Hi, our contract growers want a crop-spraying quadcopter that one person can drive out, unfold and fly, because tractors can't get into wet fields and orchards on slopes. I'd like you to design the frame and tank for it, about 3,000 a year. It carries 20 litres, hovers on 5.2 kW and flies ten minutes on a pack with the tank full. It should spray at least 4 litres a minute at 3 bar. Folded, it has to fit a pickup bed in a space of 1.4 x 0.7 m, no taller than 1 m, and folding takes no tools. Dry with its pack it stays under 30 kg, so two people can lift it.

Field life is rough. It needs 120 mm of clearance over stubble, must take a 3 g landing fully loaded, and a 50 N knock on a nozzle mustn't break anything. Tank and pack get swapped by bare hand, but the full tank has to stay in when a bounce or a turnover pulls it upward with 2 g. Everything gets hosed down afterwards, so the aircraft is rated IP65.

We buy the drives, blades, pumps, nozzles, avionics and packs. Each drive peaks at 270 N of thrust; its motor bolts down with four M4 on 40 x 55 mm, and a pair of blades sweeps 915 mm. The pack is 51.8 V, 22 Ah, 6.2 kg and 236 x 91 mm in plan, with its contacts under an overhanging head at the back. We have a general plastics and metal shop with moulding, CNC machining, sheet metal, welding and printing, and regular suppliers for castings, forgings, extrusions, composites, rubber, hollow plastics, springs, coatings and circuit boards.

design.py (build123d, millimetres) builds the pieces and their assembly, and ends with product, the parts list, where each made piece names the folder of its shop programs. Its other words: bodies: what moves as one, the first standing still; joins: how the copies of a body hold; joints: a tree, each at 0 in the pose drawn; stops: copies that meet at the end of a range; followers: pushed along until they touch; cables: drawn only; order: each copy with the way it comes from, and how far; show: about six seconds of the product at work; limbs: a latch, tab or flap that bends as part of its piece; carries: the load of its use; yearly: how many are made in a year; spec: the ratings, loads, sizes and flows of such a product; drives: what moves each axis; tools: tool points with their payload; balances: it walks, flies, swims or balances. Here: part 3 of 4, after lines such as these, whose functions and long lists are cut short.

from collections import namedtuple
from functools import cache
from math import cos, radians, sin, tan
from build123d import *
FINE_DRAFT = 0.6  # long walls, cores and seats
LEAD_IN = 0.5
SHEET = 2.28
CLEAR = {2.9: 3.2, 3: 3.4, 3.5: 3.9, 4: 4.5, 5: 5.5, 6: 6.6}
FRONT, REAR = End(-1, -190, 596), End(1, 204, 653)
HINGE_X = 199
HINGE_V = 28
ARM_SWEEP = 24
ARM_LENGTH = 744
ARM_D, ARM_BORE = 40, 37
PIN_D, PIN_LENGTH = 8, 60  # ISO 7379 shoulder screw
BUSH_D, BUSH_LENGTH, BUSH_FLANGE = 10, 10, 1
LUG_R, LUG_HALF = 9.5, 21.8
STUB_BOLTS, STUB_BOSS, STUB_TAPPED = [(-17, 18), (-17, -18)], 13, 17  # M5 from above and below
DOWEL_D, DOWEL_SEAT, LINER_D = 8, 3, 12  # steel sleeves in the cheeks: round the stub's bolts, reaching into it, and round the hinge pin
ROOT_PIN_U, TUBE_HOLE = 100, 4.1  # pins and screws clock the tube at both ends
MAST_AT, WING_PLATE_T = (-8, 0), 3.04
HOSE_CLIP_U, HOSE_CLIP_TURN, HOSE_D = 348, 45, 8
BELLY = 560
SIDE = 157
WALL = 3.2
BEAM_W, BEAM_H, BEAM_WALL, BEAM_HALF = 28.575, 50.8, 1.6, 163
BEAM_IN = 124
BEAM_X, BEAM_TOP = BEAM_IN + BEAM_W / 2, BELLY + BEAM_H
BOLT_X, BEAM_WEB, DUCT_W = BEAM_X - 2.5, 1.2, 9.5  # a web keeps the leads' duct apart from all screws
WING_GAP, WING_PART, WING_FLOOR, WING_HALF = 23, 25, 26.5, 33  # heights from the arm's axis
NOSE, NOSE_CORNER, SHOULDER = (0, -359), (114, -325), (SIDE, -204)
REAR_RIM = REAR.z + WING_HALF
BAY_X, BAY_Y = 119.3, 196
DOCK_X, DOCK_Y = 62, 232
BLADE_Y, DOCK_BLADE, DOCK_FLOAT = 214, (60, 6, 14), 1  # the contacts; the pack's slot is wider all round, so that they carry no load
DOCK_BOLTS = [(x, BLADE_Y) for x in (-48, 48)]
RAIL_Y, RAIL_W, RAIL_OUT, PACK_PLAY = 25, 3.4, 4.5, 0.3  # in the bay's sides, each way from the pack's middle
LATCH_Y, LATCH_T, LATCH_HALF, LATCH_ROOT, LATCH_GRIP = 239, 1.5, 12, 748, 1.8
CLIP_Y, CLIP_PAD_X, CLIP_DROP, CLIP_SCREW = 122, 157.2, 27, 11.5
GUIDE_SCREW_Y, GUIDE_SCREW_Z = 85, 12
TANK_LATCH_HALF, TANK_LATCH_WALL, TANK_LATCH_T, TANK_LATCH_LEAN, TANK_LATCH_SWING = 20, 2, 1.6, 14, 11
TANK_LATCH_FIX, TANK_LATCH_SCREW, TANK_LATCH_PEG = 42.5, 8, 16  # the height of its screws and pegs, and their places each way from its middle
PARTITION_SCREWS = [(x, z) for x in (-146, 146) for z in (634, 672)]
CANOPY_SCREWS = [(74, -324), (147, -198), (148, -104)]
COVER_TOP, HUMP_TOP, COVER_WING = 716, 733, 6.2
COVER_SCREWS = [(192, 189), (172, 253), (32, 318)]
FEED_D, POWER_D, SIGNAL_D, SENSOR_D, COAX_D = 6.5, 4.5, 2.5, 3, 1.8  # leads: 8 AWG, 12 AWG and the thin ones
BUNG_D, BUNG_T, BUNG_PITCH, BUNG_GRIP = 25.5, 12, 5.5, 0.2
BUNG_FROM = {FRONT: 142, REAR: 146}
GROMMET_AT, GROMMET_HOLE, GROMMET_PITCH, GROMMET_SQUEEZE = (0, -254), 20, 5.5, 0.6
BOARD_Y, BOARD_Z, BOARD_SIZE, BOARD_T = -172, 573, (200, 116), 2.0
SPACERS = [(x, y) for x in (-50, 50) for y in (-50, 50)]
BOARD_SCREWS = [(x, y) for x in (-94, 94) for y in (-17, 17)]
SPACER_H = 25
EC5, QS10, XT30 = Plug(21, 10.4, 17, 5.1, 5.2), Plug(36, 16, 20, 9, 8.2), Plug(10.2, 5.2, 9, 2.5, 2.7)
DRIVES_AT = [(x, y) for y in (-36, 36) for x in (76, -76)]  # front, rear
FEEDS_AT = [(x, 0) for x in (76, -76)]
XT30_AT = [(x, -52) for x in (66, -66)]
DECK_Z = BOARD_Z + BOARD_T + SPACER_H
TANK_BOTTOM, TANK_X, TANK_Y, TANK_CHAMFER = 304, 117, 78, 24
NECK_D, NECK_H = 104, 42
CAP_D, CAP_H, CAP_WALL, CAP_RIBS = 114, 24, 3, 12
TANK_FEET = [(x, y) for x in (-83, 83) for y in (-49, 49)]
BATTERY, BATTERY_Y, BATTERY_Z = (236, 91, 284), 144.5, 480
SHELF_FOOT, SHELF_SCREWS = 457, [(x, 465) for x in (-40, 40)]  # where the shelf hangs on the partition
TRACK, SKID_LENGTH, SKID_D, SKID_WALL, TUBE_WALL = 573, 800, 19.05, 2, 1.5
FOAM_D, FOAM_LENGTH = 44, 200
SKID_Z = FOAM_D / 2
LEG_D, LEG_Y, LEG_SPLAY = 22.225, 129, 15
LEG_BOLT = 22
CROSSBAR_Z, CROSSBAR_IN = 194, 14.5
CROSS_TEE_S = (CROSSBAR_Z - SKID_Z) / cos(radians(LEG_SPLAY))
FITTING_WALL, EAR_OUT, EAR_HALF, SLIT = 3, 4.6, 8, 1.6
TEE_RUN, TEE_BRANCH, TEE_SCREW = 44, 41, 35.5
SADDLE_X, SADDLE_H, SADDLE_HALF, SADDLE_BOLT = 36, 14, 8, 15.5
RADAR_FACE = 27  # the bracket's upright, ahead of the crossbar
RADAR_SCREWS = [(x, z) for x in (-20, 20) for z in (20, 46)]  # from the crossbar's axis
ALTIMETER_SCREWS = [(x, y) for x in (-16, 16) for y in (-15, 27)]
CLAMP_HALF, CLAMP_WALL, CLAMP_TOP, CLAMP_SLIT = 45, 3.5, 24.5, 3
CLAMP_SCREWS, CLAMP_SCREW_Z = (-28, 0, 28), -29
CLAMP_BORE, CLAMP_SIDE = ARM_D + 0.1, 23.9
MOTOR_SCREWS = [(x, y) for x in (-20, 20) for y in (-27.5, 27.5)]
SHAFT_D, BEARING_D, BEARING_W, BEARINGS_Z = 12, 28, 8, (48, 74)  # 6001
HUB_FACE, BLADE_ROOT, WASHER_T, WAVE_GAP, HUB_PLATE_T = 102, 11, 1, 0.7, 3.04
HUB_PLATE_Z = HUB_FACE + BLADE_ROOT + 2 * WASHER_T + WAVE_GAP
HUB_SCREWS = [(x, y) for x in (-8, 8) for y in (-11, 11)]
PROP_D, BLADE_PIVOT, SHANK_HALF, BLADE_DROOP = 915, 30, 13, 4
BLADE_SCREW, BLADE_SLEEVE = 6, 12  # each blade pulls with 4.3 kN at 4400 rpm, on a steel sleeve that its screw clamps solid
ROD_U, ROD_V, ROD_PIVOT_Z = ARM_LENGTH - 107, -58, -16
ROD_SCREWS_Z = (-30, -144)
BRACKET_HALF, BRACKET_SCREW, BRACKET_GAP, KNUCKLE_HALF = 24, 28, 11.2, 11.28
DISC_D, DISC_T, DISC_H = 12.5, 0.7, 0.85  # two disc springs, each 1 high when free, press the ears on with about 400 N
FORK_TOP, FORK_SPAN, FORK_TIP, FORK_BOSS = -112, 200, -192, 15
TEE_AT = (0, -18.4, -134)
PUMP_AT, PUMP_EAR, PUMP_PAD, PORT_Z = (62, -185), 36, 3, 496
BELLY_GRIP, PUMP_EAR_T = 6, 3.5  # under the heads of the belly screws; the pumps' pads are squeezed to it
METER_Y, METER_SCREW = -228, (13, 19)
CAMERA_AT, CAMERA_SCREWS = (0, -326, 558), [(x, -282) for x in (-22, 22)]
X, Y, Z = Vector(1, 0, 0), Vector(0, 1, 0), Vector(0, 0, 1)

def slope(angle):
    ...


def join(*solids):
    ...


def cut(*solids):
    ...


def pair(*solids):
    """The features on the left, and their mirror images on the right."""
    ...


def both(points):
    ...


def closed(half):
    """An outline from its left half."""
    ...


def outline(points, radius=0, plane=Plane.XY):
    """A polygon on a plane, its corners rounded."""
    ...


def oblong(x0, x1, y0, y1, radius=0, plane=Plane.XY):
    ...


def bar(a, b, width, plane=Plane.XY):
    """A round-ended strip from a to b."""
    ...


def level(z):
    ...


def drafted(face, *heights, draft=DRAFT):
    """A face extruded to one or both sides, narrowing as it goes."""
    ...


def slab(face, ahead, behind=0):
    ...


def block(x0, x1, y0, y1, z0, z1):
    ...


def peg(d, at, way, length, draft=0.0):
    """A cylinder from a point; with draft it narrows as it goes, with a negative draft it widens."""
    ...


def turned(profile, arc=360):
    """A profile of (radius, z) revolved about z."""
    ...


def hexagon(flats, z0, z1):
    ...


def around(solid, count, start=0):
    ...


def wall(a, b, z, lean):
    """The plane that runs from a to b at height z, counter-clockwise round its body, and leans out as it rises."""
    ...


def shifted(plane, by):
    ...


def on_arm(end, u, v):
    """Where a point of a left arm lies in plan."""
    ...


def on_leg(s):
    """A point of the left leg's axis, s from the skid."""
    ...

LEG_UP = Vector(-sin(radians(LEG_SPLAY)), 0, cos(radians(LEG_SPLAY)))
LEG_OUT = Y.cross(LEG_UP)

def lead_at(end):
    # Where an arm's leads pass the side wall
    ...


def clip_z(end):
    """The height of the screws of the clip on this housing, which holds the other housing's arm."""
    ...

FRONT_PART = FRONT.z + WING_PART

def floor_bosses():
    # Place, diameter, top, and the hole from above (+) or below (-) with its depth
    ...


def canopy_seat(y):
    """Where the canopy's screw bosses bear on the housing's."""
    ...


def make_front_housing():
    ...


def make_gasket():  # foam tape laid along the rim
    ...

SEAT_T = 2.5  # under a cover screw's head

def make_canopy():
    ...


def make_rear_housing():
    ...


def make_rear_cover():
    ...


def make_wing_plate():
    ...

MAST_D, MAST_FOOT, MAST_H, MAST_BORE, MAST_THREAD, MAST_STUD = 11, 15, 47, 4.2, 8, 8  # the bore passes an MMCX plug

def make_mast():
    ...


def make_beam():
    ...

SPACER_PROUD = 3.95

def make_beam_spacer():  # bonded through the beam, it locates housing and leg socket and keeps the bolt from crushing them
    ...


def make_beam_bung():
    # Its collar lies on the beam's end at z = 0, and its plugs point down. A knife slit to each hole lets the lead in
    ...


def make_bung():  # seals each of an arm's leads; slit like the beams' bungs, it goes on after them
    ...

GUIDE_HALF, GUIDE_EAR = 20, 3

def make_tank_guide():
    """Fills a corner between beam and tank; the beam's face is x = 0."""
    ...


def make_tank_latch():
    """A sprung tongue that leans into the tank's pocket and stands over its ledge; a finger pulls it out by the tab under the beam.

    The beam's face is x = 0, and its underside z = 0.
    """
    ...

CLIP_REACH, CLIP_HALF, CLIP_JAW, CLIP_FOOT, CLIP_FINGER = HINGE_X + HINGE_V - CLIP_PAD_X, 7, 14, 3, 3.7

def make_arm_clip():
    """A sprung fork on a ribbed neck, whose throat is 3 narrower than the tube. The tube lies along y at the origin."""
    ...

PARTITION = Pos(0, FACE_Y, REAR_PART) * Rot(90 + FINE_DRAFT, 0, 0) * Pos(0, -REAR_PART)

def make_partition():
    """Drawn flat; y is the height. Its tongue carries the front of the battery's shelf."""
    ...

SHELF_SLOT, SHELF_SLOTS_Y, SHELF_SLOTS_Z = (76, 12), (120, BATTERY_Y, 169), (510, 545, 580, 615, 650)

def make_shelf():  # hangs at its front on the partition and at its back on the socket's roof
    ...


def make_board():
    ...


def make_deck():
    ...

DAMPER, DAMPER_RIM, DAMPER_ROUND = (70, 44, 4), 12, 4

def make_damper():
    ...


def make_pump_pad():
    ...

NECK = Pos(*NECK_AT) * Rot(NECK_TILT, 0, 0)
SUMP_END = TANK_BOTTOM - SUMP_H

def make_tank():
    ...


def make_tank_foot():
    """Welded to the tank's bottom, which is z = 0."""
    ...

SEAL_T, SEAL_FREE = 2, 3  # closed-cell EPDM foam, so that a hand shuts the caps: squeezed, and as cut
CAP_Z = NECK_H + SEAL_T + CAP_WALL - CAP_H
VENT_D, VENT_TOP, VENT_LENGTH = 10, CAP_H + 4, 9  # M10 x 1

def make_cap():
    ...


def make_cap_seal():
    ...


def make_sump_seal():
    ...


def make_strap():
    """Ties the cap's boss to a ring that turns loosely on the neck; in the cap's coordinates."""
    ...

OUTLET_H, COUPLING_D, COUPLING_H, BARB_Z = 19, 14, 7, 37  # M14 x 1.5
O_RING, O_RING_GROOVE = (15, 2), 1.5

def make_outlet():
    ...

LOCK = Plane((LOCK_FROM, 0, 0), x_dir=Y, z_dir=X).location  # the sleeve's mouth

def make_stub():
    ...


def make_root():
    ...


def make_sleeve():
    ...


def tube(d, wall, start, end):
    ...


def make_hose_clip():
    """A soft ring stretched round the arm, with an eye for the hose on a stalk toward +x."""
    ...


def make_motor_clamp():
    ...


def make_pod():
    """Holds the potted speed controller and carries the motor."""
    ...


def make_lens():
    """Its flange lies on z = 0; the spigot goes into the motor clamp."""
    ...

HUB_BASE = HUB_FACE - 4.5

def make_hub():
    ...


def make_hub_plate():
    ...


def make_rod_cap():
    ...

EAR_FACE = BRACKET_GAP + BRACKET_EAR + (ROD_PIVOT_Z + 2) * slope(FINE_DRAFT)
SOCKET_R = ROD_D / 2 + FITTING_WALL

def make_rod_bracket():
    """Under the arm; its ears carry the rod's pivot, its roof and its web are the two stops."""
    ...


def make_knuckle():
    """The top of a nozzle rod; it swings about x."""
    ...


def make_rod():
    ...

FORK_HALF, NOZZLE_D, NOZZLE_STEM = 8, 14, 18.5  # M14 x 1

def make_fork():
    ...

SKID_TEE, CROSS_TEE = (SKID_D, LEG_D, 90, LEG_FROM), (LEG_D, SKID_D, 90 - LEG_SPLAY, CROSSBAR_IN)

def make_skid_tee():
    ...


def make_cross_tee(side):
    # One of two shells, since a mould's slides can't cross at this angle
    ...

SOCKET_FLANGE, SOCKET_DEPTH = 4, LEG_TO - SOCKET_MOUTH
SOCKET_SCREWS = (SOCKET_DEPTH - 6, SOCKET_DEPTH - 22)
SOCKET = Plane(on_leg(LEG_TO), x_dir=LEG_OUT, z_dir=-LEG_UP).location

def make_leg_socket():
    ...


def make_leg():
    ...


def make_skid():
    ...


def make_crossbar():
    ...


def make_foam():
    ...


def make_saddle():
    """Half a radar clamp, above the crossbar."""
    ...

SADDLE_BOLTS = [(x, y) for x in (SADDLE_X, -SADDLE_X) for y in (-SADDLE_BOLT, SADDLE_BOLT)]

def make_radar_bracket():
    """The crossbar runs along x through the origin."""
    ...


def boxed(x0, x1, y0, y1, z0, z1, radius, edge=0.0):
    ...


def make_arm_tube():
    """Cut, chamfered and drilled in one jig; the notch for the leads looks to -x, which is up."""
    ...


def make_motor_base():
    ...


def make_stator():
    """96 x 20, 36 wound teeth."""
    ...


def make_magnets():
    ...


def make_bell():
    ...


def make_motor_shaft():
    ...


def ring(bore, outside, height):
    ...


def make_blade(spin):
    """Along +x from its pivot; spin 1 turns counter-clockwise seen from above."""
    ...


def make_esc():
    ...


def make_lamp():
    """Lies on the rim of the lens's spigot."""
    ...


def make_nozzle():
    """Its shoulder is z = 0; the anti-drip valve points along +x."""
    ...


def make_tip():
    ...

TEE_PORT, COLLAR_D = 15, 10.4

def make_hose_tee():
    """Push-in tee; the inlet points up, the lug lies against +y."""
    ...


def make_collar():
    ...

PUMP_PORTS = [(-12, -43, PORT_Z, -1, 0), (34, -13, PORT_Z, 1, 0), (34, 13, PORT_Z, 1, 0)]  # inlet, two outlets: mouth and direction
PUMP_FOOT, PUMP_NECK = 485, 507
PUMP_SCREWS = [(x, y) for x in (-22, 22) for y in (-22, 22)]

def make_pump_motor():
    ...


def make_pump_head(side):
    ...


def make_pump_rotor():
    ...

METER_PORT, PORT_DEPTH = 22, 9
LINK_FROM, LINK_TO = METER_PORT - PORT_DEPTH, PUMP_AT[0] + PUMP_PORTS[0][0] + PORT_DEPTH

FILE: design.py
@cache
def make_flowmeter():
    with BuildPart() as p:
        join(boxed(-14, 14, -13, 13, PORT_Z - 12, PORT_Z + 22, 5, 1), peg(13, (-METER_PORT, 0, PORT_Z), X, 2 * METER_PORT), peg(9, (0, 0, PORT_Z), Y, 26))
        join(boxed(-6, 6, -6, 6, PORT_Z + 20, BELLY - 2, 2), boxed(-METER_SCREW[0] - 5, METER_SCREW[0] + 5, -7, METER_SCREW[1] + 5, BELLY - BELLY_GRIP, BELLY, 3))
        cut(*pair(peg(HOSE_D + 0.2, (METER_PORT, 0, PORT_Z), -X, PORT_DEPTH)), peg(6, (-METER_PORT, 0, PORT_Z), X, 2 * METER_PORT), peg(6.5, (0, 0, PORT_Z), Y, 27), *(peg(CLEAR[3.5], (*s, BELLY), -Z, 7) for s in both([METER_SCREW])))
        cut(*pair(peg(COLLAR_D, (METER_PORT, 0, PORT_Z), -X, 4)))
    return p.part


CAMERA_LAMP = 33


@cache
def make_camera():
    _, y, z = CAMERA_AT
    with BuildPart() as p:
        join(slab(outline(closed([(42, z - 17), (52, z - 7), (52, z + 7), (42, z + 17)]), 4, Plane.XZ.offset(-y - 1)), -19))
        join(*(block(x - 1.2, x + 1.2, y + 3, y + 17, z + 16, z + 20) for x in range(-32, 33, 8)), boxed(-30, 30, y + 18, CAMERA_SCREWS[0][1] + 6, BELLY - BELLY_GRIP, BELLY, 3))
        join(*(peg(22, (x, y + 2, z), -Y, 3) for x in (-CAMERA_LAMP, 0, CAMERA_LAMP)))
        cut(*(peg(16, (x, y - 1, z), Y, 3) for x in (-CAMERA_LAMP, 0, CAMERA_LAMP)), *(peg(CLEAR[3.5], (*s, BELLY), -Z, 7) for s in CAMERA_SCREWS))
    return p.part


@cache
def make_window():
    with BuildPart() as p:
        join(turned([(0, 0), (8, 0), (8, 2), (5, 3.2), (0, 3.6)]))
    return p.part


@cache
def make_radar():
    back = -RADAR_FACE - SHEET
    with BuildPart() as p:
        join(slab(oblong(-34, 34, -6, 62, 7, Plane.XZ.offset(-back)), 13), drafted(oblong(-31, 31, -3, 59, 6, Plane.XZ.offset(13 - back)), 9, draft=10))
        join(*(peg(8, (x, back - 1, z), -Y, 14) for x in (-31, 31) for z in (-3, 59)))
        join(*(peg(5, (x, back - 15, z), -Y, 1.5, 25) for x in (-31, 31) for z in (-3, 59)))
        cut(*(peg(3, (x, back, z), -Y, 8) for x, z in RADAR_SCREWS))
    return p.part


@cache
def make_altimeter():
    top, bottom = -SADDLE_H - SHEET, 145 - CROSSBAR_Z
    with BuildPart() as p:
        join(boxed(-38, 38, -34, 38, bottom + 7, bottom + 19, 7, 1), drafted(oblong(-35, 35, -31, 35, 6, level(bottom + 7)), -7, draft=10))
        join(*(peg(8, (*s, top), -Z, 15) for s in ALTIMETER_SCREWS), *(peg(8, (x, y, bottom + 5), Z, 15) for x in (-35, 35) for y in (-31, 35)))
        cut(*(peg(3, (*s, top), -Z, 8) for s in ALTIMETER_SCREWS))
    return p.part


@cache
def make_antenna():
    with BuildPart() as p:
        join(turned([(MAST_THREAD / 2, 0), (12, 0), (13.5, 1.5), (13.5, 16), (11.5, 18), (11, 60), (9.5, 62), (0, 62), (0, MAST_STUD + 2), (MAST_THREAD / 2, MAST_STUD + 2)]))
    return p.part


DOCK_TOP, DOCK_LIP = REAR_RIM + SHEET + 26, 5

@cache
def make_battery():
    """A cased 14-cell pack; its head docks on the socket behind the bay, and its latch hooks under the socket's lip."""
    (w, d, h), y, z = BATTERY, BATTERY_Y, BATTERY_Z
    top, back = z + h, y + d / 2
    with BuildPart() as p:
        join(boxed(-w / 2, w / 2, y - d / 2, back, z, top - 6, 9, 3), boxed(5 - w / 2, w / 2 - 5, y + 4 - d / 2, back - 4, top - 10, top, 7, 2))
        join(drafted(outline(closed([(60, y + 40), (60, DOCK_Y - 6), (48, DOCK_Y + 4)]), 3, level(DOCK_TOP + 1)), 38, draft=3))
        join(*(boxed(x - 11, x + 11, y - 12, y + 12, top - 1, top + 7, 3, 1) for x in (-82, 82)))
        # The head's flange and its screws, the lid's corner notches, and the side pockets
        join(slab(oblong(-70, 70, DOCK_TOP + 1, top - 9, 4, Plane.XZ.offset(-back)), -2), *(peg(5, (x, back + 2, k), Y, 1.5, 25) for x in (-65, 65) for k in (DOCK_TOP + 6, top - 14)))
        cut(*pair(*(peg(22, (w / 2 - 1, k, top - 42), Z, 50) for k in (y - d / 2 + 1, back - 1)), block(w / 2 - 2, w, y - 18, y + 18, top - 38, top - 22)))
        cut(*pair(block(w / 2 - 1.5, w, y - 5, y + 5, z + 12, top - 90), block(w / 2 - 1.5, w, y - 10, y + 10, top - 82, top - 60) - block(0, w, y - 5, y + 5, top - 76, top - 66)))
        cut(block(-30, 30, y - 37, y - 22, top - 1, top + 1), block(-w, w, y - d, y + d, top - 52, top - 50.5) - boxed(1 - w / 2, w / 2 - 1, y + 1 - d / 2, back - 1, z, top, 8))
        # Flared grooves for the bay's rails, and a keel for the shelf's middle slot
        flank = RAIL_Y + RAIL_W / 2 + PACK_PLAY
        for s in (1, -1):
            groove = [(y + s * k, at) for k, at in ((flank - 14, z - 1), (flank + 6, z - 1), (flank, z + 20), (flank, top - 60), (flank - 10, top - 60), (flank - 10, z + 20))]
            cut(*pair(slab(outline(groove, 0, Plane.YZ.offset(BAY_X - RAIL_OUT - PACK_PLAY)), 10)))
        length, wide = (side - 2 * PACK_PLAY for side in SHELF_SLOT)
        keel = bar(((wide - length) / 2, y), ((length - wide) / 2, y), wide, level(z - 2))
        join(slab(keel, 3), drafted(keel, -4, draft=40))
        # The slot for the contacts, and the latch's root
        a, b = (side / 2 + DOCK_FLOAT for side in DOCK_BLADE[:2])
        cut(block(-a, a, BLADE_Y - b, BLADE_Y + b, DOCK_TOP, DOCK_TOP + DOCK_BLADE[2] + 1), make_battery_strap())
        join(block(-LATCH_HALF, LATCH_HALF, DOCK_Y, LATCH_Y + LATCH_T, LATCH_ROOT, LATCH_ROOT + 5))
    return p.part


@cache
def make_battery_latch():
    """A springy blade that rides over the socket's lip; a finger under its bar lifts the hook clear."""
    outer, tip, hook = LATCH_Y + LATCH_T, LATCH_Y - 0.5 - LATCH_GRIP, DOCK_TOP - DOCK_LIP - 0.2
    with BuildPart() as p:
        with BuildSketch(Plane.YZ):
            Polygon((LATCH_Y, LATCH_ROOT), (LATCH_Y, hook), (tip, hook), (tip, hook - 1), (LATCH_Y + 0.5, hook - 7), (outer, hook - 7),
                    (outer, HUMP_TOP + 1), (outer + 15, HUMP_TOP + 11), (outer + 15, HUMP_TOP + 13), (outer, HUMP_TOP + 3), (outer, LATCH_ROOT), align=None)
        extrude(amount=LATCH_HALF, both=True)
    return p.part


@cache
def make_battery_strap():
    z = BATTERY_Z + BATTERY[2]
    with BuildPart() as p:
        join(block(-82, 82, BATTERY_Y - 8, BATTERY_Y + 8, z + 1.5, z + 5), *pair(block(80, 88, BATTERY_Y - 10, BATTERY_Y + 10, z + 1.5, z + 5)))
    return p.part


@cache
def make_dock():
    z = REAR_RIM + SHEET
    with BuildPart() as p:
        join(boxed(-55, 55, 200, 228, z, z + 5, 4), boxed(-39, 39, 200, 228, z + 4, DOCK_TOP, 3, 1))
        wide, thick, high = DOCK_BLADE
        blade = oblong(-wide / 2, wide / 2, BLADE_Y - thick / 2, BLADE_Y + thick / 2, 0, level(DOCK_TOP + high - 5))
        join(slab(blade, 5 - high), drafted(blade, 5, draft=24))
        cut(*(block(x - 0.8, x + 0.8, BLADE_Y - thick, BLADE_Y + thick, DOCK_TOP + 2, DOCK_TOP + high) for x in range(-24, 25, 6)))
        lip = [(226, DOCK_TOP), (LATCH_Y - 3, DOCK_TOP), (LATCH_Y - 0.5, DOCK_TOP - 3.5), (LATCH_Y - 0.5, DOCK_TOP - DOCK_LIP), (226, DOCK_TOP - DOCK_LIP)]
        join(slab(outline(lip, 0, Plane.YZ), LATCH_HALF + 2, -LATCH_HALF - 2))
        cut(*(peg(CLEAR[4], (*b, z), Z, 6) for b in DOCK_BOLTS))
    return p.part


def keyed(length, width, z0, z1):
    """The outline of a two-pole connector, along y, with its two cut corners."""
    a, b, c = length / 2, width / 2, width / 3.5
    return slab(outline([(-b, -a), (b, -a), (b, a - c), (b - c, a), (c - b, a), (-b, a - c)], 0, level(z0)), z1 - z0)


@cache
def make_socket(size):
    length, width, high = size[:3]
    with BuildPart() as p:
        join(keyed(length, width, 0, high))
        cut(keyed(length - 2, width - 2, high / 3, high))
    return p.part


@cache
def make_plug(size):
    length, width, high = size[:3]
    with BuildPart() as p:
        join(keyed(length - 1.94, width - 1.94, high / 3, high), keyed(length, width, high, 1.7 * high))
    return p.part


@cache
def make_controller():
    with BuildPart() as p:
        join(boxed(-38, 38, -23, 23, 0, 22, 5, 2))
        cut(*(block(x - 5, x + 5, 20, 24, 6, 12) for x in (-24, -12, 0, 12, 24)))
    return p.part


@cache
def make_receiver():
    with BuildPart() as p:
        join(boxed(-27, 27, -14, 14, 0, 13, 3, 1))
    return p.part


@cache
def make_elbow():
    """The hose's half of the coupling; it swivels, and its barb points to the nose."""
    face = OUTLET_H + COUPLING_H
    with BuildPart() as p:
        join(turned([(0, face - 5), (6.5, face - 5), (6.5, face - 3), (5.5, face - 3), (5.5, face), (8.5, face), (8.5, BARB_Z + 7), (0, BARB_Z + 7)]), peg(9, (0, 0, BARB_Z), Y, 32))
        cut(peg(7, (0, 0, face - 5), Z, BARB_Z - face + 8.4), peg(6.5, (0, 0, BARB_Z), Y, 33))
    return p.part


@cache
def make_coupling():
    """The tank's half; it ends short of the tank's feet."""
    with BuildPart() as p:
        join(hexagon(22, OUTLET_H, OUTLET_H + COUPLING_H), peg(COUPLING_D, (0, 0, OUTLET_H), -Z, 15))
        cut(peg(7, (0, 0, 0), Z, OUTLET_H + COUPLING_H), make_elbow())
        cut(Pos(0, 0, OUTLET_H) * ring(O_RING[0], O_RING[0] + 2.7 * O_RING[1], O_RING_GROOVE))
    return p.part


@cache
def make_o_ring():  # seals the coupling on the sump cap
    with BuildPart() as p:
        Torus(sum(O_RING) / 2, O_RING[1] / 2)
    return p.part


@cache
def make_strainer():
    with BuildPart() as p:
        join(peg(20, (0, 0, OUTLET_H - CAP_WALL), -Z, 40, 1))
        cut(peg(COUPLING_D, (0, 0, OUTLET_H - CAP_WALL), -Z, 38), *around(block(3, 12, -0.4, 0.4, -20, 2), 12))
    return p.part


@cache
def make_breather():
    with BuildPart() as p:
        join(peg(VENT_D, (0, 0, 0), -Z, VENT_LENGTH), turned([(0, 0), (10, 0), (10, 1.5), (9, 2.2), (0, 2.2)]))
        cut(peg(4, (0, 0, 3), -Z, VENT_LENGTH + 3), hexagon(5, -2, 3))
    return p.part


GROMMET_WAYS = [*((GROMMET_PITCH * cos(radians(a)), GROMMET_PITCH * sin(radians(a))) for a in range(-90, 270, 60)), (0, 0)]


@cache
def make_grommet():
    r = GROMMET_HOLE / 2 + GROMMET_SQUEEZE
    with BuildPart() as p:
        join(turned([(0, -2), (r + 2, -2), (r + 2, 0), (r, 0), (r, WALL), (r + 0.8, WALL), (r - 1, WALL + 2), (0, WALL + 2)]))
        cut(*(peg(SENSOR_D - BUNG_GRIP, (*at, -3), Z, 10) for at in GROMMET_WAYS))
    return p.part


LINK_ANTENNA = (12, 50, 1)


@cache
def make_link_antenna():  # stuck inside the nose, clear of metal and liquid
    with BuildPart() as p:
        with BuildSketch():
            RectangleRounded(*LINK_ANTENNA[:2], 2)
        extrude(amount=LINK_ANTENNA[2])
    return p.part


# ---------------------------------------------------------------- standard parts

@cache
def make_button_screw(d, length):  # ISO 7380
    head, key = {3: (5.7, 2), 4: (7.6, 2.5), 5: (9.5, 3), 6: (10.5, 4)}[d]
    with BuildPart() as p:
        join(turned([(0, -length), (0.38 * d, -length), (d / 2, 0.12 * d - length), (d / 2, 0), (head / 2, 0), (head / 2, 0.08 * d), (0.42 * head, 0.3 * d), (0.38 * d, 0.55 * d), (0, 0.55 * d)]))
        cut(hexagon(key, 0.2 * d, d))
    return p.part


@cache
def make_cap_screw(d, length):  # ISO 4762
    r = {3: 5.5, 4: 7, 5: 8.5}[d] / 2
    with BuildPart() as p:
        join(turned([(0, -length), (0.38 * d, -length), (d / 2, 0.12 * d - length), (d / 2, 0), (r, 0), (r, 0.9 * d), (0.9 * r, d), (0, d)]))
        cut(hexagon({3: 2.5, 4: 3, 5: 4}[d], 0.45 * d, d))
    return p.part


@cache
def make_tapping_screw(d, length):
    with BuildPart() as p:
        join(turned([(0, -length), (0.1 * d, -length), (d / 2, 0.8 * d - length), (d / 2, 0), (0.95 * d, 0), (0.95 * d, 0.48 * d), (0.63 * d, 0.83 * d), (0, 0.83 * d)]))
        cut(*around(block(-0.45 * d, 0.45 * d, -0.1 * d, 0.1 * d, 0.4 * d, d), 4)[:2])
    return p.part


@cache
def make_lock_nut(d):  # ISO 10511
    flats, nut, high = {3: (5.5, 2.4, 4), 4: (7, 3.2, 5), 5: (8, 4.7, 6.2), 6: (10, 5.2, 7)}[d]
    with BuildPart() as p:
        join(hexagon(flats, 0, nut), peg(0.94 * flats, (0, 0, nut), Z, high - nut, 15))
        Hole(d / 2)
    return p.part


@cache
def make_mast_nut():  # ISO 4035
    with BuildPart() as p:
        join(hexagon(13, 0, 4))
        Hole(MAST_THREAD / 2)
    return p.part


@cache
def make_hinge_pin():  # ISO 7379
    with BuildPart() as p:
        join(turned([(0, -PIN_LENGTH - 11), (3, -PIN_LENGTH - 11), (3, -PIN_LENGTH), (PIN_D / 2 - LEAD_IN, -PIN_LENGTH), (PIN_D / 2 - 0.02, LEAD_IN - PIN_LENGTH), (PIN_D / 2 - 0.02, 0), (6.5, 0), (6.5, 5), (6, 5.5), (0, 5.5)]))
        cut(hexagon(4, 2.2, 6))
    return p.part


@cache
def make_bush():
    bore, seat, end = PIN_D / 2 + 0.01, BUSH_D / 2 + 0.02, BUSH_FLANGE - BUSH_LENGTH
    with BuildPart() as p:
        join(turned([(bore, BUSH_FLANGE - 0.4), (bore + 0.4, BUSH_FLANGE), (7, BUSH_FLANGE), (7.5, BUSH_FLANGE - LEAD_IN), (7.5, 0), (seat, 0),
                     (seat, end + 1), (seat - 0.3, end), (bore + 0.3, end), (bore, end + 0.3)]))
    return p.part


@cache
def make_liner(bore, outside, length):
    """A plain sleeve from z = 0 downward, with all its edges broken."""
    with BuildPart() as p:
        join(tube(outside, (outside - bore) / 2, -length, 0))
        chamfer(p.edges().filter_by(GeomType.CIRCLE), 0.3)
    return p.part


@cache
def make_dowel():  # ISO 2338, 4 x 6
    with BuildPart() as p:
        join(peg(4, (0, 0, 0), Z, 6))
        chamfer(p.edges().filter_by(GeomType.CIRCLE), 0.4)
    return p.part


@cache
def make_disc_spring():  # as it is pressed; its rim lies on z = 0
    with BuildPart() as p:
        join(turned([(2.6, DISC_H - DISC_T), (DISC_D / 2, 0), (DISC_D / 2, DISC_T), (2.6, DISC_H)]))
    return p.part


@cache
def make_spacer():
    with BuildPart() as p:
        join(hexagon(5.5, 0, SPACER_H), peg(3, (0, 0, 0), -Z, 6))
        cut(peg(3, (0, 0, SPACER_H), -Z, 8))
    return p.part


# ---------------------------------------------------------------- where the copies stand

Corner = namedtuple("Corner", "name side end")
CORNERS = [Corner("front left", 1, FRONT), Corner("front right", -1, FRONT), Corner("rear left", 1, REAR), Corner("rear right", -1, REAR)]
SIDES = (1, -1)


def hand(c):
    """1 where the arm folds counter-clockwise seen from above; its rotor turns the other way."""
    return -c.side * c.end.way


def facing(at, way, x=None):
    """A place whose z points that way."""
    return Plane(at, x_dir=x, z_dir=way).location


def arm(c):
    x, y = on_arm(c.end, 0, 0)
    return facing((c.side * x, y, c.end.z), Z, (c.side * cos(radians(ARM_SWEEP)), c.end.way * sin(radians(ARM_SWEEP)), 0))


def handed(c):
    return arm(c) * Rot(90 - 90 * hand(c), 0, 0)


def hinge(c):
    return arm(c) * Pos(0, hand(c) * HINGE_V)


def motor(c):
    return arm(c) * Pos(ARM_LENGTH, 0)


def blade(c, s):
    return motor(c) * Pos(0, s * BLADE_PIVOT, HUB_FACE + WASHER_T + BLADE_ROOT / 2) * Rot(0, 0, s * 90)


def bracket(c):
    return arm(c) * Pos(ROD_U, 0) * Rot(0, 0, 90 - 90 * hand(c))


def rod(c):
    return bracket(c) * Pos(0, ROD_V, ROD_PIVOT_Z)


def hose_clip(c):
    return arm(c) * facing((HOSE_CLIP_U, 0, 0), X, (0, -hand(c) * sin(radians(HOSE_CLIP_TURN)), -cos(radians(HOSE_CLIP_TURN))))


def gear(c):
    """Turns a place on the left leg's plane, y = 0, to that corner."""
    return Pos(0, c.end.way * LEG_Y) * Rot(0, 0, 90 - 90 * c.side)


def sideways(side):
    return Rot(0, 0, 90 - 90 * side)


def skid_tee(c):
    return gear(c) * facing(on_leg(0), LEG_UP, Y)


def cross_tee(c):
    return gear(c) * facing(on_leg(CROSS_TEE_S), -LEG_OUT, LEG_UP)


def ear_screws(d, ears, heights):
    return [facing((s * (d / 2 + EAR_OUT), EAR_HALF, z), Y) for s in ears for z in heights]


def guide(c):
    return Pos(c.side * BEAM_IN, 0, BELLY + BEAM_H / 2) * Rot(90 - 90 * c.end.way * c.side, 0, 0) * sideways(c.side)


def tank_latch(side):
    return sideways(side) * Pos(BEAM_IN, 0, BELLY)


def clip(c):
    """The clip on this corner of the body."""
    other = REAR if c.end is FRONT else FRONT
    return Pos(c.side * (HINGE_X + HINGE_V), c.end.way * CLIP_Y, other.z) * sideways(c.side) * Rot(90 + 90 * c.end.way, 0, 0)


def inner_side(end):
    """The inner face of a housing's side wall behind its clip."""
    return SIDE - WALL + (clip_z(end) - 3 - end.z - WING_PART) * slope(FINE_DRAFT)


def crossbar(end):
    return Pos(0, end.way * LEG_Y, CROSSBAR_Z)


def pump(side):
    return Pos(side * PUMP_AT[0], PUMP_AT[1])


def link_antenna(side):
    at, out = shifted(wall(NOSE_CORNER, SHOULDER, FRONT_PART, FINE_DRAFT), -WALL)
    along = Z.cross(out).normalized()
    at, out, along = (Vector(side * v.X, v.Y, v.Z) for v in (at + along * 42 + out.cross(along) * 27, out, along))
    return facing(at, -out, along * -side)


def rod_nut_side(c):
    return rod(c) * facing((-EAR_FACE, 0, 0), -X)


def pivots(c, z):
    return [motor(c) * Pos(0, s * BLADE_PIVOT, z) for s in SIDES]


def each(places):
    """For all four corners, one corner after the other."""
    return [p for c in CORNERS for p in places(c)]


def stub_bolts(c):
    return [arm(c) * Pos(u, hand(c) * v) for u, v in STUB_BOLTS]


def frame_bolts(c):
    return [gear(c) * Pos(BOLT_X, s * LEG_BOLT) for s in SIDES]


HERE, FLIP = Location(), Rot(180, 0, 0)
BOARD, DECK, METER = Pos(0, BOARD_Y, BOARD_Z), Pos(0, BOARD_Y, DECK_Z), Pos(0, METER_Y)
PLATE_Z, DECK_TOP = FRONT.z + WING_HALF, BEAM_TOP + WALL + 0.8
MASTS = [arm(c) * Pos(*MAST_AT, WING_HALF) for c in CORNERS[:2]]
OUTLET = Pos(0, 0, SUMP_END - SEAL_T + OUTLET_H - CAP_WALL) * FLIP
NOZZLES = each(lambda c: [rod(c) * sideways(s) * Pos(FORK_SPAN / 2, 0, FORK_TIP) for s in SIDES])
BEARINGS = each(lambda c: [motor(c) * Pos(0, 0, z) for z in BEARINGS_Z])
LENSES = [motor(c) * facing((CLAMP_HALF, 0, 0), X, Y) for c in CORNERS]
DRIVE_PLACES, FEED_PLACES, XT30_PLACES = ([BOARD * Pos(*at, BOARD_T) * Rot(0, 0, turn) for at in spots] for spots, turn in ((DRIVES_AT, 0), (FEEDS_AT, 0), (XT30_AT, 90)))
WIDE_WASHER, SOCKET_FACE = 1.2, BELLY - SOCKET_FLANGE - 0.03

PLACES = {
    "Beam": [sideways(s) * Pos(BEAM_X, 0, BELLY + BEAM_H / 2) for s in SIDES],
    "Leg socket": [gear(c) for c in CORNERS],
    "Leg": [gear(c) * facing(on_leg(0), LEG_UP, LEG_OUT) for c in CORNERS],
    "Skid tee": [skid_tee(c) for c in CORNERS],
    "Cross tee": [cross_tee(c) for c in CORNERS],
    "Skid": [sideways(s) * facing(on_leg(0), Y, -LEG_UP) for s in SIDES],
    "Skid sleeve": [facing((c.side * TRACK / 2, c.end.way * (SKID_LENGTH / 2 - FOAM_LENGTH), SKID_Z), Y * c.end.way) for c in CORNERS],
    "Crossbar": [crossbar(end) * Rot(0, 90, 0) for end in (FRONT, REAR)],
    "Socket screw": each(lambda c: [gear(c) * SOCKET * p for p in ear_screws(LEG_D, (1,), SOCKET_SCREWS)]),
    "Tee screw": each(lambda c: [at * Rot(0, 90 - size[2], 0) * p for at, size in ((skid_tee(c), SKID_TEE), (cross_tee(c), CROSS_TEE)) for p in ear_screws(size[1], SIDES, [TEE_SCREW])]),
    "Tee pin": each(lambda c: [at * facing((0, d / 2 + FITTING_WALL + 0.8, 0), Y) for at, d in ((skid_tee(c), SKID_D), (cross_tee(c), LEG_D), (cross_tee(c) * FLIP, LEG_D))]),
    "Frame bolt": each(lambda c: [p * Pos(0, 0, SOCKET_FACE - WIDE_WASHER) * FLIP for p in frame_bolts(c)]),
    "Beam spacer": each(lambda c: [p * Pos(0, 0, BELLY - SPACER_PROUD) for p in frame_bolts(c)]),
    "Lead bung": [facing((c.side * BUNG_FROM[c.end], lead_at(c.end)[1], c.end.z), X * c.side, Y * c.side) for c in CORNERS],
    "Beam bung": [facing((c.side * BEAM_X, c.end.way * BEAM_HALF, BELLY + BEAM_H / 2), Y * c.end.way, X * c.side) for c in CORNERS],
    "Frame washer": each(lambda c: [p * Pos(0, 0, DECK_TOP) for p in frame_bolts(c)]),
    "Socket washer": each(lambda c: [p * Pos(0, 0, SOCKET_FACE) * FLIP for p in frame_bolts(c)]),
    "Frame nut": each(lambda c: [p * Pos(0, 0, DECK_TOP + WIDE_WASHER) for p in frame_bolts(c)]),
    "Tank guide": [guide(c) for c in CORNERS],
    "Guide screw": each(lambda c: [guide(c) * facing((-GUIDE_EAR - 0.1, GUIDE_SCREW_Y, s * GUIDE_SCREW_Z), -X) for s in SIDES]),
    "Tank latch": [tank_latch(s) for s in SIDES],
    "Latch screw": [tank_latch(s) * facing((-TANK_LATCH_WALL, k * TANK_LATCH_SCREW, TANK_LATCH_FIX), -X) for s in SIDES for k in SIDES],
    "Arm clip": [clip(c) for c in CORNERS],
    "Clip screw": each(lambda c: [clip(c) * facing((CLIP_FOOT - CLIP_REACH, s * CLIP_SCREW, -CLIP_DROP), X) for s in SIDES]),
    "Clip nut": each(lambda c: [clip(c) * facing((inner_side(c.end) - CLIP_PAD_X - CLIP_REACH, s * CLIP_SCREW, -CLIP_DROP), -X) for s in SIDES]),
    "Partition screw": [PARTITION * Pos(*s, SHEET) for s in PARTITION_SCREWS],
    "Partition nut": [PARTITION * Pos(*s, -WALL) * FLIP * Rot(0, 0, 30) for s in PARTITION_SCREWS],
    "Shelf screw": [PARTITION * Pos(*s, SHEET) for s in SHELF_SCREWS],
    "Shelf nut": [PARTITION * Pos(*s, -SHEET) * FLIP for s in SHELF_SCREWS],
    "Dock bolt": [Pos(*b, REAR_RIM + SHEET + 5) for b in DOCK_BOLTS],
    "Dock nut": [Pos(*b, REAR_RIM - 4) * FLIP for b in DOCK_BOLTS],
    "Hinge stub": [handed(c) for c in CORNERS],
    "Stub bolt": each(lambda c: [p * side for p in stub_bolts(c) for side in (Pos(0, 0, WING_HALF + WING_PLATE_T * (c.end is FRONT)), FLIP * Pos(0, 0, WING_HALF))]),
    "Stub dowel": each(lambda c: [p * turn * Pos(0, 0, WING_HALF) for p in stub_bolts(c) for turn in (HERE, FLIP)]),
    "Cheek liner": each(lambda c: [hinge(c) * turn * Pos(0, 0, PIN_LENGTH / 2) for turn in (HERE, FLIP)]),
    "Wing plate": [Pos(0, 0, PLATE_Z), Pos(0, 0, PLATE_Z + WING_PLATE_T) * Rot(0, 180, 0)],
    "Antenna mast": [p * Pos(0, 0, WING_PLATE_T) for p in MASTS],
    "Mast nut": [p * FLIP for p in MASTS],
    "Antenna": [p * Pos(0, 0, WING_PLATE_T + MAST_H) for p in MASTS],
    "Hinge pin": [hinge(c) * Pos(0, 0, PIN_LENGTH / 2) for c in CORNERS],
    "Hinge washer": [hinge(c) * Pos(0, 0, -PIN_LENGTH / 2) * FLIP for c in CORNERS],
    "Hinge nut": [hinge(c) * Pos(0, 0, -PIN_LENGTH / 2 - 1.6) * FLIP for c in CORNERS],
    "Board insert": [BOARD * Pos(*s) for s in SPACERS],
    "Board screw": [BOARD * Pos(*s, BOARD_T) for s in BOARD_SCREWS],
    "Spacer": [BOARD * Pos(*s, BOARD_T) for s in SPACERS],
    "Deck screw": [DECK * Pos(*s, SHEET) for s in SPACERS],
    "Power socket": DRIVE_PLACES, "Power plug": DRIVE_PLACES, "Feed socket": FEED_PLACES, "Feed plug": FEED_PLACES, "Pump socket": XT30_PLACES, "Pump plug": XT30_PLACES,
    "Pump pad": [pump(s) * Pos(0, 0, BELLY - PUMP_PAD) for s in SIDES],
    "Pump rotor": [pump(s) for s in SIDES],
    "Pump screw": [pump(s) * Pos(*at, PUMP_FOOT) * FLIP for s in SIDES for at in PUMP_SCREWS],
    "Belly screw": [Pos(*at, BELLY - BELLY_GRIP) * FLIP for at, _, _, _, deep in floor_bosses() if deep < 0],
    "Belly collar": [*(pump(s) * facing((s * x, y, z), X * (s * dx)) for s in SIDES for x, y, z, dx, _ in PUMP_PORTS), *(METER * facing((s * METER_PORT, 0, PORT_Z), X * s) for s in SIDES)],
    "Suction link": [METER * facing((0, 0, PORT_Z), X * s) for s in SIDES],
    "Link antenna": [link_antenna(s) for s in SIDES],
    "Camera lamp": [facing(Vector(CAMERA_AT) + X * (s * CAMERA_LAMP) + Y * 2, -Y) for s in SIDES],
    "Radar clamp": [crossbar(end) * Pos(x, 0) * turn for end in (FRONT, REAR) for turn in (HERE, FLIP) for x in (SADDLE_X, -SADDLE_X)],
    "Clamp bolt": [crossbar(end) * Pos(*b, SADDLE_H) for end in (FRONT, REAR) for b in SADDLE_BOLTS],
    "Clamp nut": [crossbar(end) * Pos(*b, -SADDLE_H - SHEET * (end is FRONT)) * FLIP for end in (FRONT, REAR) for b in SADDLE_BOLTS],
    "Radar screw": [*(crossbar(FRONT) * facing((x, -RADAR_FACE, z), Y) for x, z in RADAR_SCREWS), *(crossbar(FRONT) * Pos(*s, -SADDLE_H) for s in ALTIMETER_SCREWS)],
    "Canopy screw": [Pos(x, y, canopy_seat(y) + SEAT_T) for x, y in both(CANOPY_SCREWS)],
    "Cover screw": [Pos(*s, REAR_RIM + SEAT_T) for s in both(COVER_SCREWS)],
    "Tank foot": [Pos(x, y, TANK_BOTTOM - 2 + abs(x) * slope(1.2)) * Rot(0, -1.2 * x / abs(x), 0) for x, y in TANK_FEET],
    "Arm root": [handed(c) for c in CORNERS],
    "Hinge bush": each(lambda c: [hinge(c) * turn * Pos(0, 0, LUG_HALF) for turn in (HERE, FLIP)]),
    "Arm tube": [arm(c) * Rot(0, 90, 0) for c in CORNERS],
    "Root pin": each(lambda c: [arm(c) * facing((ROOT_PIN_U, s * (ARM_D / 2 - 6.1), 0), Y * s) for s in SIDES]),
    "Lock sleeve": [handed(c) * LOCK for c in CORNERS],
    "Hose clip": [hose_clip(c) for c in CORNERS],
    "Motor": [motor(c) for c in CORNERS],
    "Clamp screw": each(lambda c: [motor(c) * facing((x, 7, CLAMP_SCREW_Z), Y) for x in CLAMP_SCREWS]),
    "Clocking screw": each(lambda c: [motor(c) * facing((0, s * CLAMP_SIDE, 0), Y * s) for s in SIDES]),
    "Motor screw": each(lambda c: [motor(c) * Pos(*s, CLAMP_TOP - 3.5) * FLIP for s in MOTOR_SCREWS]),
    "Hub plate": [motor(c) * Pos(0, 0, HUB_PLATE_Z) for c in CORNERS],
    "Hub screw": each(lambda c: [motor(c) * Pos(*s, HUB_PLATE_Z + HUB_PLATE_T) for s in HUB_SCREWS]),
    "Blade screw": each(lambda c: pivots(c, HUB_PLATE_Z + HUB_PLATE_T)),
    "Blade sleeve": each(lambda c: pivots(c, HUB_PLATE_Z)),
    "Blade washer": each(lambda c: [*pivots(c, HUB_FACE), *pivots(c, HUB_FACE + WASHER_T + BLADE_ROOT)]),
    "Blade spring": each(lambda c: pivots(c, HUB_PLATE_Z - WAVE_GAP)),
    "Blade nut": each(lambda c: [p * FLIP for p in pivots(c, HUB_BASE)]),
    "Blade CW": [blade(c, s) for c in CORNERS if hand(c) > 0 for s in SIDES],
    "Blade CCW": [blade(c, s) for c in CORNERS if hand(c) < 0 for s in SIDES],
    "Rod bracket": [bracket(c) for c in CORNERS],
    "Bracket screw": each(lambda c: [bracket(c) * Pos(0, s * BRACKET_SCREW, 3.6) for s in SIDES]),
    "Rod bolt": [rod(c) * facing((EAR_FACE, 0, 0), X) for c in CORNERS],
    "Rod washer": [rod_nut_side(c) for c in CORNERS],
    "Rod spring": each(lambda c: [rod_nut_side(c) * Pos(0, 0, 1 + DISC_H) * turn for turn in (FLIP, HERE)]),
    "Rod nut": [rod_nut_side(c) * Pos(0, 0, 1 + 2 * DISC_H) for c in CORNERS],
    "Nozzle rod": [rod(c) for c in CORNERS],
    "Knuckle screw": [rod(c) * facing((SOCKET_R + 0.6, 0, ROD_SCREWS_Z[0]), X) for c in CORNERS],
    "Hose tee": [rod(c) * Pos(*TEE_AT) for c in CORNERS],
    "Fork screw": [rod(c) * facing((0, TEE_AT[1] + 2, ROD_SCREWS_Z[1]), -Y) for c in CORNERS],
    "Nozzle collar": [p * Pos(0, 0, NOZZLE_STEM) for p in NOZZLES],
    "Tee collar": each(lambda c: [rod(c) * Pos(*TEE_AT) * facing(way * TEE_PORT, way) for way in (X, -X, Z)]),
}

if __name__ == "__main__":
    assembly = Compound(children=[
        HERE * make_front_housing(),  # Front housing-1
        HERE * make_rear_housing(),  # Rear housing-1
        *[at * make_beam() for at in PLACES["Beam"]],  # Beam
        HERE * make_gasket(),  # Canopy gasket-1
        HERE * make_canopy(),  # Canopy-1
        HERE * make_rear_cover(),  # Rear cover-1
        *[at * make_tapping_screw(2.9, 13) for at in PLACES["Canopy screw"]],  # Canopy screw
        *[at * make_tapping_screw(2.9, 9.5) for at in PLACES["Cover screw"]],  # Cover screw
        *[at * make_cap_screw(5, 70) for at in PLACES["Frame bolt"]],  # Frame bolt
        *[at * make_beam_spacer() for at in PLACES["Beam spacer"]],  # Beam spacer
        *[at * make_bung() for at in PLACES["Lead bung"]],  # Lead bung
        *[at * make_beam_bung() for at in PLACES["Beam bung"]],  # Beam bung
        *[at * ring(5.3, 15, WIDE_WASHER) for at in PLACES["Frame washer"]],  # Frame washer
        *[at * ring(5.3, 15, WIDE_WASHER) for at in PLACES["Socket washer"]],  # Socket washer
        *[at * make_lock_nut(5) for at in PLACES["Frame nut"]],  # Frame nut
        *[at * make_tank_guide() for at in PLACES["Tank guide"]],  # Tank guide
        *[at * make_tapping_screw(3.5, 9.5) for at in PLACES["Guide screw"]],  # Guide screw
        *[at * make_tank_latch() for at in PLACES["Tank latch"]],  # Tank latch
        *[at * make_tapping_screw(2.9, 9.5) for at in PLACES["Latch screw"]],  # Latch screw
        *[at * make_arm_clip() for at in PLACES["Arm clip"]],  # Arm clip
        *[at * make_button_screw(3, 12) for at in PLACES["Clip screw"]],  # Clip screw
        *[at * make_lock_nut(3) for at in PLACES["Clip nut"]],  # Clip nut
        PARTITION * make_partition(),  # Partition-1
        *[at * make_button_screw(3, 10) for at in PLACES["Partition screw"]],  # Partition screw
        *[at * make_lock_nut(3) for at in PLACES["Partition nut"]],  # Partition nut
        HERE * make_shelf(),  # Battery shelf-1
        *[at * make_button_screw(4, 12) for at in PLACES["Shelf screw"]],  # Shelf screw
        *[at * make_lock_nut(4) for at in PLACES["Shelf nut"]],  # Shelf nut
        HERE * make_dock(),  # Battery socket-1
        *[at * make_cap_screw(4, 20) for at in PLACES["Dock bolt"]],  # Dock bolt
        *[at * make_lock_nut(4) for at in PLACES["Dock nut"]],  # Dock nut
        HERE * make_battery(),  # Battery-1

        HERE * make_battery_strap(),  # Battery handle-1
        HERE * make_battery_latch(),  # Battery latch-1
        *[at * make_leg_socket() for at in PLACES["Leg socket"]],  # Leg socket
        *[at * make_leg() for at in PLACES["Leg"]],  # Leg
        *[at * make_skid_tee() for at in PLACES["Skid tee"]],  # Skid tee
        *[at * make_cross_tee(1) for at in PLACES["Cross tee"]],  # Cross tee cap
        *[at * make_cross_tee(-1) for at in PLACES["Cross tee"]],  # Cross tee
        *[at * make_skid() for at in PLACES["Skid"]],  # Skid
        *[at * make_foam() for at in PLACES["Skid sleeve"]],  # Skid sleeve
        *[at * make_crossbar() for at in PLACES["Crossbar"]],  # Crossbar
        *[at * make_tapping_screw(2.9, 16) for at in PLACES["Socket screw"]],  # Socket screw
        *[at * make_tapping_screw(2.9, 16) for at in PLACES["Tee screw"]],  # Tee screw
        *[at * make_tapping_screw(3.5, 9.5) for at in PLACES["Tee pin"]],  # Tee pin
        *[at * make_saddle() for at in PLACES["Radar clamp"]],  # Radar clamp
        *[at * make_cap_screw(3, 35) for at in PLACES["Clamp bolt"]],  # Clamp bolt
        *[at * make_lock_nut(3) for at in PLACES["Clamp nut"]],  # Clamp nut
        crossbar(FRONT) * make_radar_bracket(),  # Radar bracket-1
        crossbar(FRONT) * make_radar(),  # Obstacle radar-1
        crossbar(FRONT) * make_altimeter(),  # Height radar-1
        *[at * make_button_screw(3, 8) for at in PLACES["Radar screw"]],  # Radar screw
        BOARD * make_board(),  # Distribution board-1
        *[at * tube(4, 0.5, -4, 0) for at in PLACES["Board insert"]],  # Board insert
        *[at * make_tapping_screw(2.9, 9.5) for at in PLACES["Board screw"]],  # Board screw
        *[at * make_socket(EC5) for at in PLACES["Power socket"]],  # Power socket
        *[at * make_plug(EC5) for at in PLACES["Power plug"]],  # Power plug
        *[at * make_socket(QS10) for at in PLACES["Feed socket"]],  # Feed socket
        *[at * make_plug(QS10) for at in PLACES["Feed plug"]],  # Feed plug
        *[at * make_socket(XT30) for at in PLACES["Pump socket"]],  # Pump socket
        *[at * make_plug(XT30) for at in PLACES["Pump plug"]],  # Pump plug
        *[at * make_spacer() for at in PLACES["Spacer"]],  # Spacer
        DECK * make_deck(),  # Deck plate-1
        *[at * make_button_screw(3, 8) for at in PLACES["Deck screw"]],  # Deck screw
        DECK * Pos(0, -22, SHEET) * make_damper(),  # Controller damper-1
        DECK * Pos(0, -22, SHEET + DAMPER[2]) * make_controller(),  # Flight controller-1
        DECK * Pos(0, 39, SHEET) * make_receiver(),  # Receiver-1
        *[at * make_link_antenna() for at in PLACES["Link antenna"]],  # Link antenna
        Pos(*GROMMET_AT, BELLY) * make_grommet(),  # Grommet-1
        *[at * make_pump_pad() for at in PLACES["Pump pad"]],  # Pump pad
        pump(1) * make_pump_head(1),  # Left pump head-1
        pump(-1) * make_pump_head(-1),  # Right pump head-1
        *[at * make_pump_motor() for at in PLACES["Pump rotor"]],  # Pump motor
        *[at * make_pump_rotor() for at in PLACES["Pump rotor"]],  # Pump rotor
        *[at * make_cap_screw(3, 30) for at in PLACES["Pump screw"]],  # Pump screw
        METER * make_flowmeter(),  # Flowmeter-1
        *[at * make_collar() for at in PLACES["Belly collar"]],  # Belly collar
        *[at * tube(HOSE_D, 1, LINK_FROM, LINK_TO) for at in PLACES["Suction link"]],  # Suction link
        HERE * make_camera(),  # Camera-1
        facing(Vector(CAMERA_AT) + Y * 2, -Y) * make_window(),  # Camera lens-1
        *[at * make_window() for at in PLACES["Camera lamp"]],  # Camera lamp
        *[at * make_tapping_screw(3.5, 13) for at in PLACES["Belly screw"]],  # Belly screw
        HERE * make_tank(),  # Tank-1
        *[at * make_tank_foot() for at in PLACES["Tank foot"]],  # Tank foot
        NECK * Pos(0, 0, CAP_Z) * make_cap(),  # Filler cap-1
        NECK * Pos(0, 0, NECK_H + SEAL_T - SEAL_FREE) * make_cap_seal(),  # Cap seal-1
        NECK * Pos(0, 0, CAP_Z) * make_strap(),  # Cap strap-1
        NECK * Pos(0, 0, CAP_Z + VENT_TOP) * make_breather(),  # Breather-1
        OUTLET * make_coupling(),  # Sump coupling-1
        OUTLET * Pos(0, 0, OUTLET_H + O_RING_GROOVE / 2) * make_o_ring(),  # Coupling seal-1
        OUTLET * make_outlet(),  # Sump cap-1
        OUTLET * make_elbow(),  # Suction elbow-1
        OUTLET * make_strainer(),  # Strainer-1
        Pos(0, 0, SUMP_END - SEAL_T) * make_sump_seal(),  # Sump seal-1
        *[at * make_stub() for at in PLACES["Hinge stub"]],  # Hinge stub
        *[at * make_button_screw(5, 25) for at in PLACES["Stub bolt"]],  # Stub bolt
        *[at * make_liner(5.2, DOWEL_D + 0.04, WING_HALF - WING_GAP + DOWEL_SEAT + 0.15) for at in PLACES["Stub dowel"]],  # Stub dowel
        *[at * make_liner(PIN_D + 0.04, LINER_D + 0.04, PIN_LENGTH / 2 - WING_GAP - 0.1) for at in PLACES["Cheek liner"]],  # Cheek liner
        *[at * make_wing_plate() for at in PLACES["Wing plate"]],  # Wing plate
        *[at * make_mast() for at in PLACES["Antenna mast"]],  # Antenna mast
        *[at * make_mast_nut() for at in PLACES["Mast nut"]],  # Mast nut
        *[at * make_antenna() for at in PLACES["Antenna"]],  # Antenna
        *[at * make_hinge_pin() for at in PLACES["Hinge pin"]],  # Hinge pin
        *[at * ring(6.4, 12, 1.6) for at in PLACES["Hinge washer"]],  # Hinge washer
        *[at * make_lock_nut(6) for at in PLACES["Hinge nut"]],  # Hinge nut
        *[at * make_root() for at in PLACES["Arm root"]],  # Arm root
        *[at * make_bush() for at in PLACES["Hinge bush"]],  # Hinge bush
        *[at * make_arm_tube() for at in PLACES["Arm tube"]],  # Arm tube
        *[at * make_dowel() for at in PLACES["Root pin"]],  # Root pin
        *[at * make_sleeve() for at in PLACES["Lock sleeve"]],  # Lock sleeve
        *[at * make_hose_clip() for at in PLACES["Hose clip"]],  # Hose clip
        *[at * make_motor_clamp() for at in PLACES["Motor"]],  # Motor clamp
        *[at * make_cap_screw(4, 14) for at in PLACES["Clamp screw"]],  # Clamp screw
        *[at * make_button_screw(4, 6) for at in PLACES["Clocking screw"]],  # Clocking screw
        *[at * make_pod() for at in PLACES["Motor"]],  # Drive housing
        *[at * make_esc() for at in PLACES["Motor"]],  # Speed controller
        *[at * make_lens() for at in LENSES],  # Lamp lens
        *[at * make_lamp() for at in LENSES],  # Lamp
        *[at * make_cap_screw(4, 30) for at in PLACES["Motor screw"]],  # Motor screw
        *[at * make_motor_base() for at in PLACES["Motor"]],  # Motor base
        *[at * make_stator() for at in PLACES["Motor"]],  # Motor stator
        *[at * ring(17.2, BEARING_D, BEARING_W) for at in BEARINGS],  # Bearing outer ring
        *[at * ring(SHAFT_D, 17.1, BEARING_W) for at in BEARINGS],  # Bearing inner ring
        *[at * make_motor_shaft() for at in PLACES["Motor"]],  # Motor shaft
        *[at * make_magnets() for at in PLACES["Motor"]],  # Motor magnets
        *[at * make_bell() for at in PLACES["Motor"]],  # Motor bell
        *[at * make_hub() for at in PLACES["Motor"]],  # Hub
        *[at * make_hub_plate() for at in PLACES["Hub plate"]],  # Hub plate
        *[at * make_button_screw(4, 35) for at in PLACES["Hub screw"]],  # Hub screw
        *[at * make_button_screw(BLADE_SCREW, 30) for at in PLACES["Blade screw"]],  # Blade screw
        *[at * ring(BLADE_SLEEVE + 0.2, 24, WASHER_T) for at in PLACES["Blade washer"]],  # Blade washer
        *[at * make_liner(BLADE_SCREW + 0.1, BLADE_SLEEVE, HUB_PLATE_Z - HUB_FACE) for at in PLACES["Blade sleeve"]],  # Blade sleeve
        *[at * ring(13, 24, 0.5) for at in PLACES["Blade spring"]],  # Blade spring
        *[at * make_lock_nut(BLADE_SCREW) for at in PLACES["Blade nut"]],  # Blade nut
        *[at * make_blade(-1) for at in PLACES["Blade CW"]],  # Blade CW
        *[at * make_blade(1) for at in PLACES["Blade CCW"]],  # Blade CCW
        *[at * make_rod_bracket() for at in PLACES["Rod bracket"]],  # Rod bracket
        *[at * make_rod_cap() for at in PLACES["Rod bracket"]],  # Bracket cap
        *[at * make_tapping_screw(3.5, 13) for at in PLACES["Bracket screw"]],  # Bracket screw
        *[at * make_button_screw(5, 40) for at in PLACES["Rod bolt"]],  # Rod bolt
        *[at * ring(5.3, 10, 1) for at in PLACES["Rod washer"]],  # Rod washer
        *[at * make_disc_spring() for at in PLACES["Rod spring"]],  # Rod spring
        *[at * make_lock_nut(5) for at in PLACES["Rod nut"]],  # Rod nut
        *[at * make_knuckle() for at in PLACES["Nozzle rod"]],  # Rod knuckle
        *[at * make_rod() for at in PLACES["Nozzle rod"]],  # Nozzle rod
        *[at * make_tapping_screw(2.9, 9.5) for at in PLACES["Knuckle screw"]],  # Knuckle screw
        *[at * make_fork() for at in PLACES["Nozzle rod"]],  # Nozzle fork
        *[at * make_hose_tee() for at in PLACES["Hose tee"]],  # Hose tee
        *[at * make_collar() for at in PLACES["Tee collar"]],  # Tee collar
        *[at * make_tapping_screw(2.9, 13) for at in PLACES["Fork screw"]],  # Fork screw
        *[at * make_nozzle() for at in NOZZLES],  # Nozzle body
        *[at * make_tip() for at in NOZZLES],  # Nozzle tip
        *[at * make_collar() for at in PLACES["Nozzle collar"]],  # Nozzle collar
    ])


# ---------------------------------------------------------------- product

BLACK, ORANGE, ANODISED, PAINTED = "#1b1b1c plastic", "#f5821f plastic", "black anodised", "#202022 paint"
NYLON, DIE_CAST, EXTRUDED, BENDING = "PA6-GF30", "aluminium A380", "aluminium 6063-T6", "aluminium 5052-H32"


def made(name, material, finish=BLACK, **more):
    return {name: {"folder": name.lower().replace(" ", "_"), "material": material, "finish": finish, **more}}


def bought(name, what, finish, material, grams, **more):
    return {name: {"bought": what, "finish": finish, "material": material, "grams": grams, **more}}


def standard(what, *names, finish="blackened steel", material="stainless steel 304"):
    return {name: {"bought": what, "finish": finish, "material": material} for name in names}


def thread(male, d, pitch, start, end):
    return {"male": male, "d": d, "pitch": pitch, "from": list(start), "to": list(end)}


def on_z(male, d, pitch, z0, z1, at=(0, 0)):
    return thread(male, d, pitch, (*at, z0), (*at, z1))


MOTOR = "brushless outrunner motor 9620, 100 rpm/V, 52 V 5300 W, on two sealed 6001 bearings"
PUMP = "brushless motor 52 V 60 W, IP67, with wobble plate and PWM driver that stops without a signal"
PUMP_HEAD = "diaphragm pump head 4 l/min, 10 bar"
CAMERA = "FPV camera 12 V, IP67, with two 5 W lamps"
PACK = "lithium battery 14S 51.8 V 22 Ah 25C, with protection, thermistor, switch and latch"
NOZZLE = "anti-drip nozzle M14x1 with 8 mm push-in inlet and flat-fan tip 110-015"
TEE = "push-in tee 8 mm with lug"
CARTRIDGE, WASHER = "push-in cartridge 8 mm", "wide stainless washer 5.3 x 15 x 1.2"
COUPLING = "latching quick coupling M14x1.5 with O-ring and shut-off valve, and its elbow with a 9 mm barb"

PIECES = {
    **made("Front housing", NYLON), **made("Rear housing", NYLON), **made("Beam", EXTRUDED, ANODISED), **made("Beam spacer", "aluminium 6061-T6", "aluminium"),
    **made("Canopy", "ASA", ORANGE), **made("Rear cover", "ASA", ORANGE),
    **made("Tank guide", NYLON), **made("Tank latch", NYLON), **made("Arm clip", NYLON),
    **made("Partition", BENDING, ANODISED), **made("Battery shelf", BENDING, ANODISED), **made("Wing plate", BENDING, ANODISED),
    **made("Deck plate", BENDING, ANODISED), **made("Radar bracket", BENDING, ANODISED), **made("Hub plate", BENDING, ANODISED),
    **made("Leg socket", NYLON), **made("Skid tee", NYLON), **made("Cross tee", NYLON), **made("Cross tee cap", NYLON), **made("Radar clamp", NYLON),
    **made("Leg", EXTRUDED, ANODISED), **made("Skid", "aluminium 6061-T6", ANODISED), **made("Crossbar", EXTRUDED, ANODISED), **made("Nozzle rod", EXTRUDED, ANODISED),
    **made("Skid sleeve", "foam", "black rubber"), **made("Controller damper", "foam", "dark grey rubber"), **made("Pump pad", "rubber EPDM", "black rubber"),
    **made("Distribution board", "FR4", "green"),
    **made("Tank", "HDPE", "#ececee plastic"),
    **made("Tank foot", "HDPE"), **made("Filler cap", "PP", "#2a2a2c plastic", threads=[on_z(False, VENT_D, 1, VENT_TOP, VENT_TOP - VENT_LENGTH)]),
    **made("Cap seal", "foam", "black rubber"), **made("Sump seal", "foam", "black rubber"), **made("Cap strap", "rubber EPDM", "black rubber"),
    **made("Sump cap", "PP"), **made("Lead bung", "rubber EPDM", "black rubber"), **made("Beam bung", "rubber EPDM", "black rubber"),
    **made("Hinge stub", "aluminium 6082-T6", PAINTED), **made("Arm root", DIE_CAST, PAINTED), **made("Lock sleeve", NYLON),
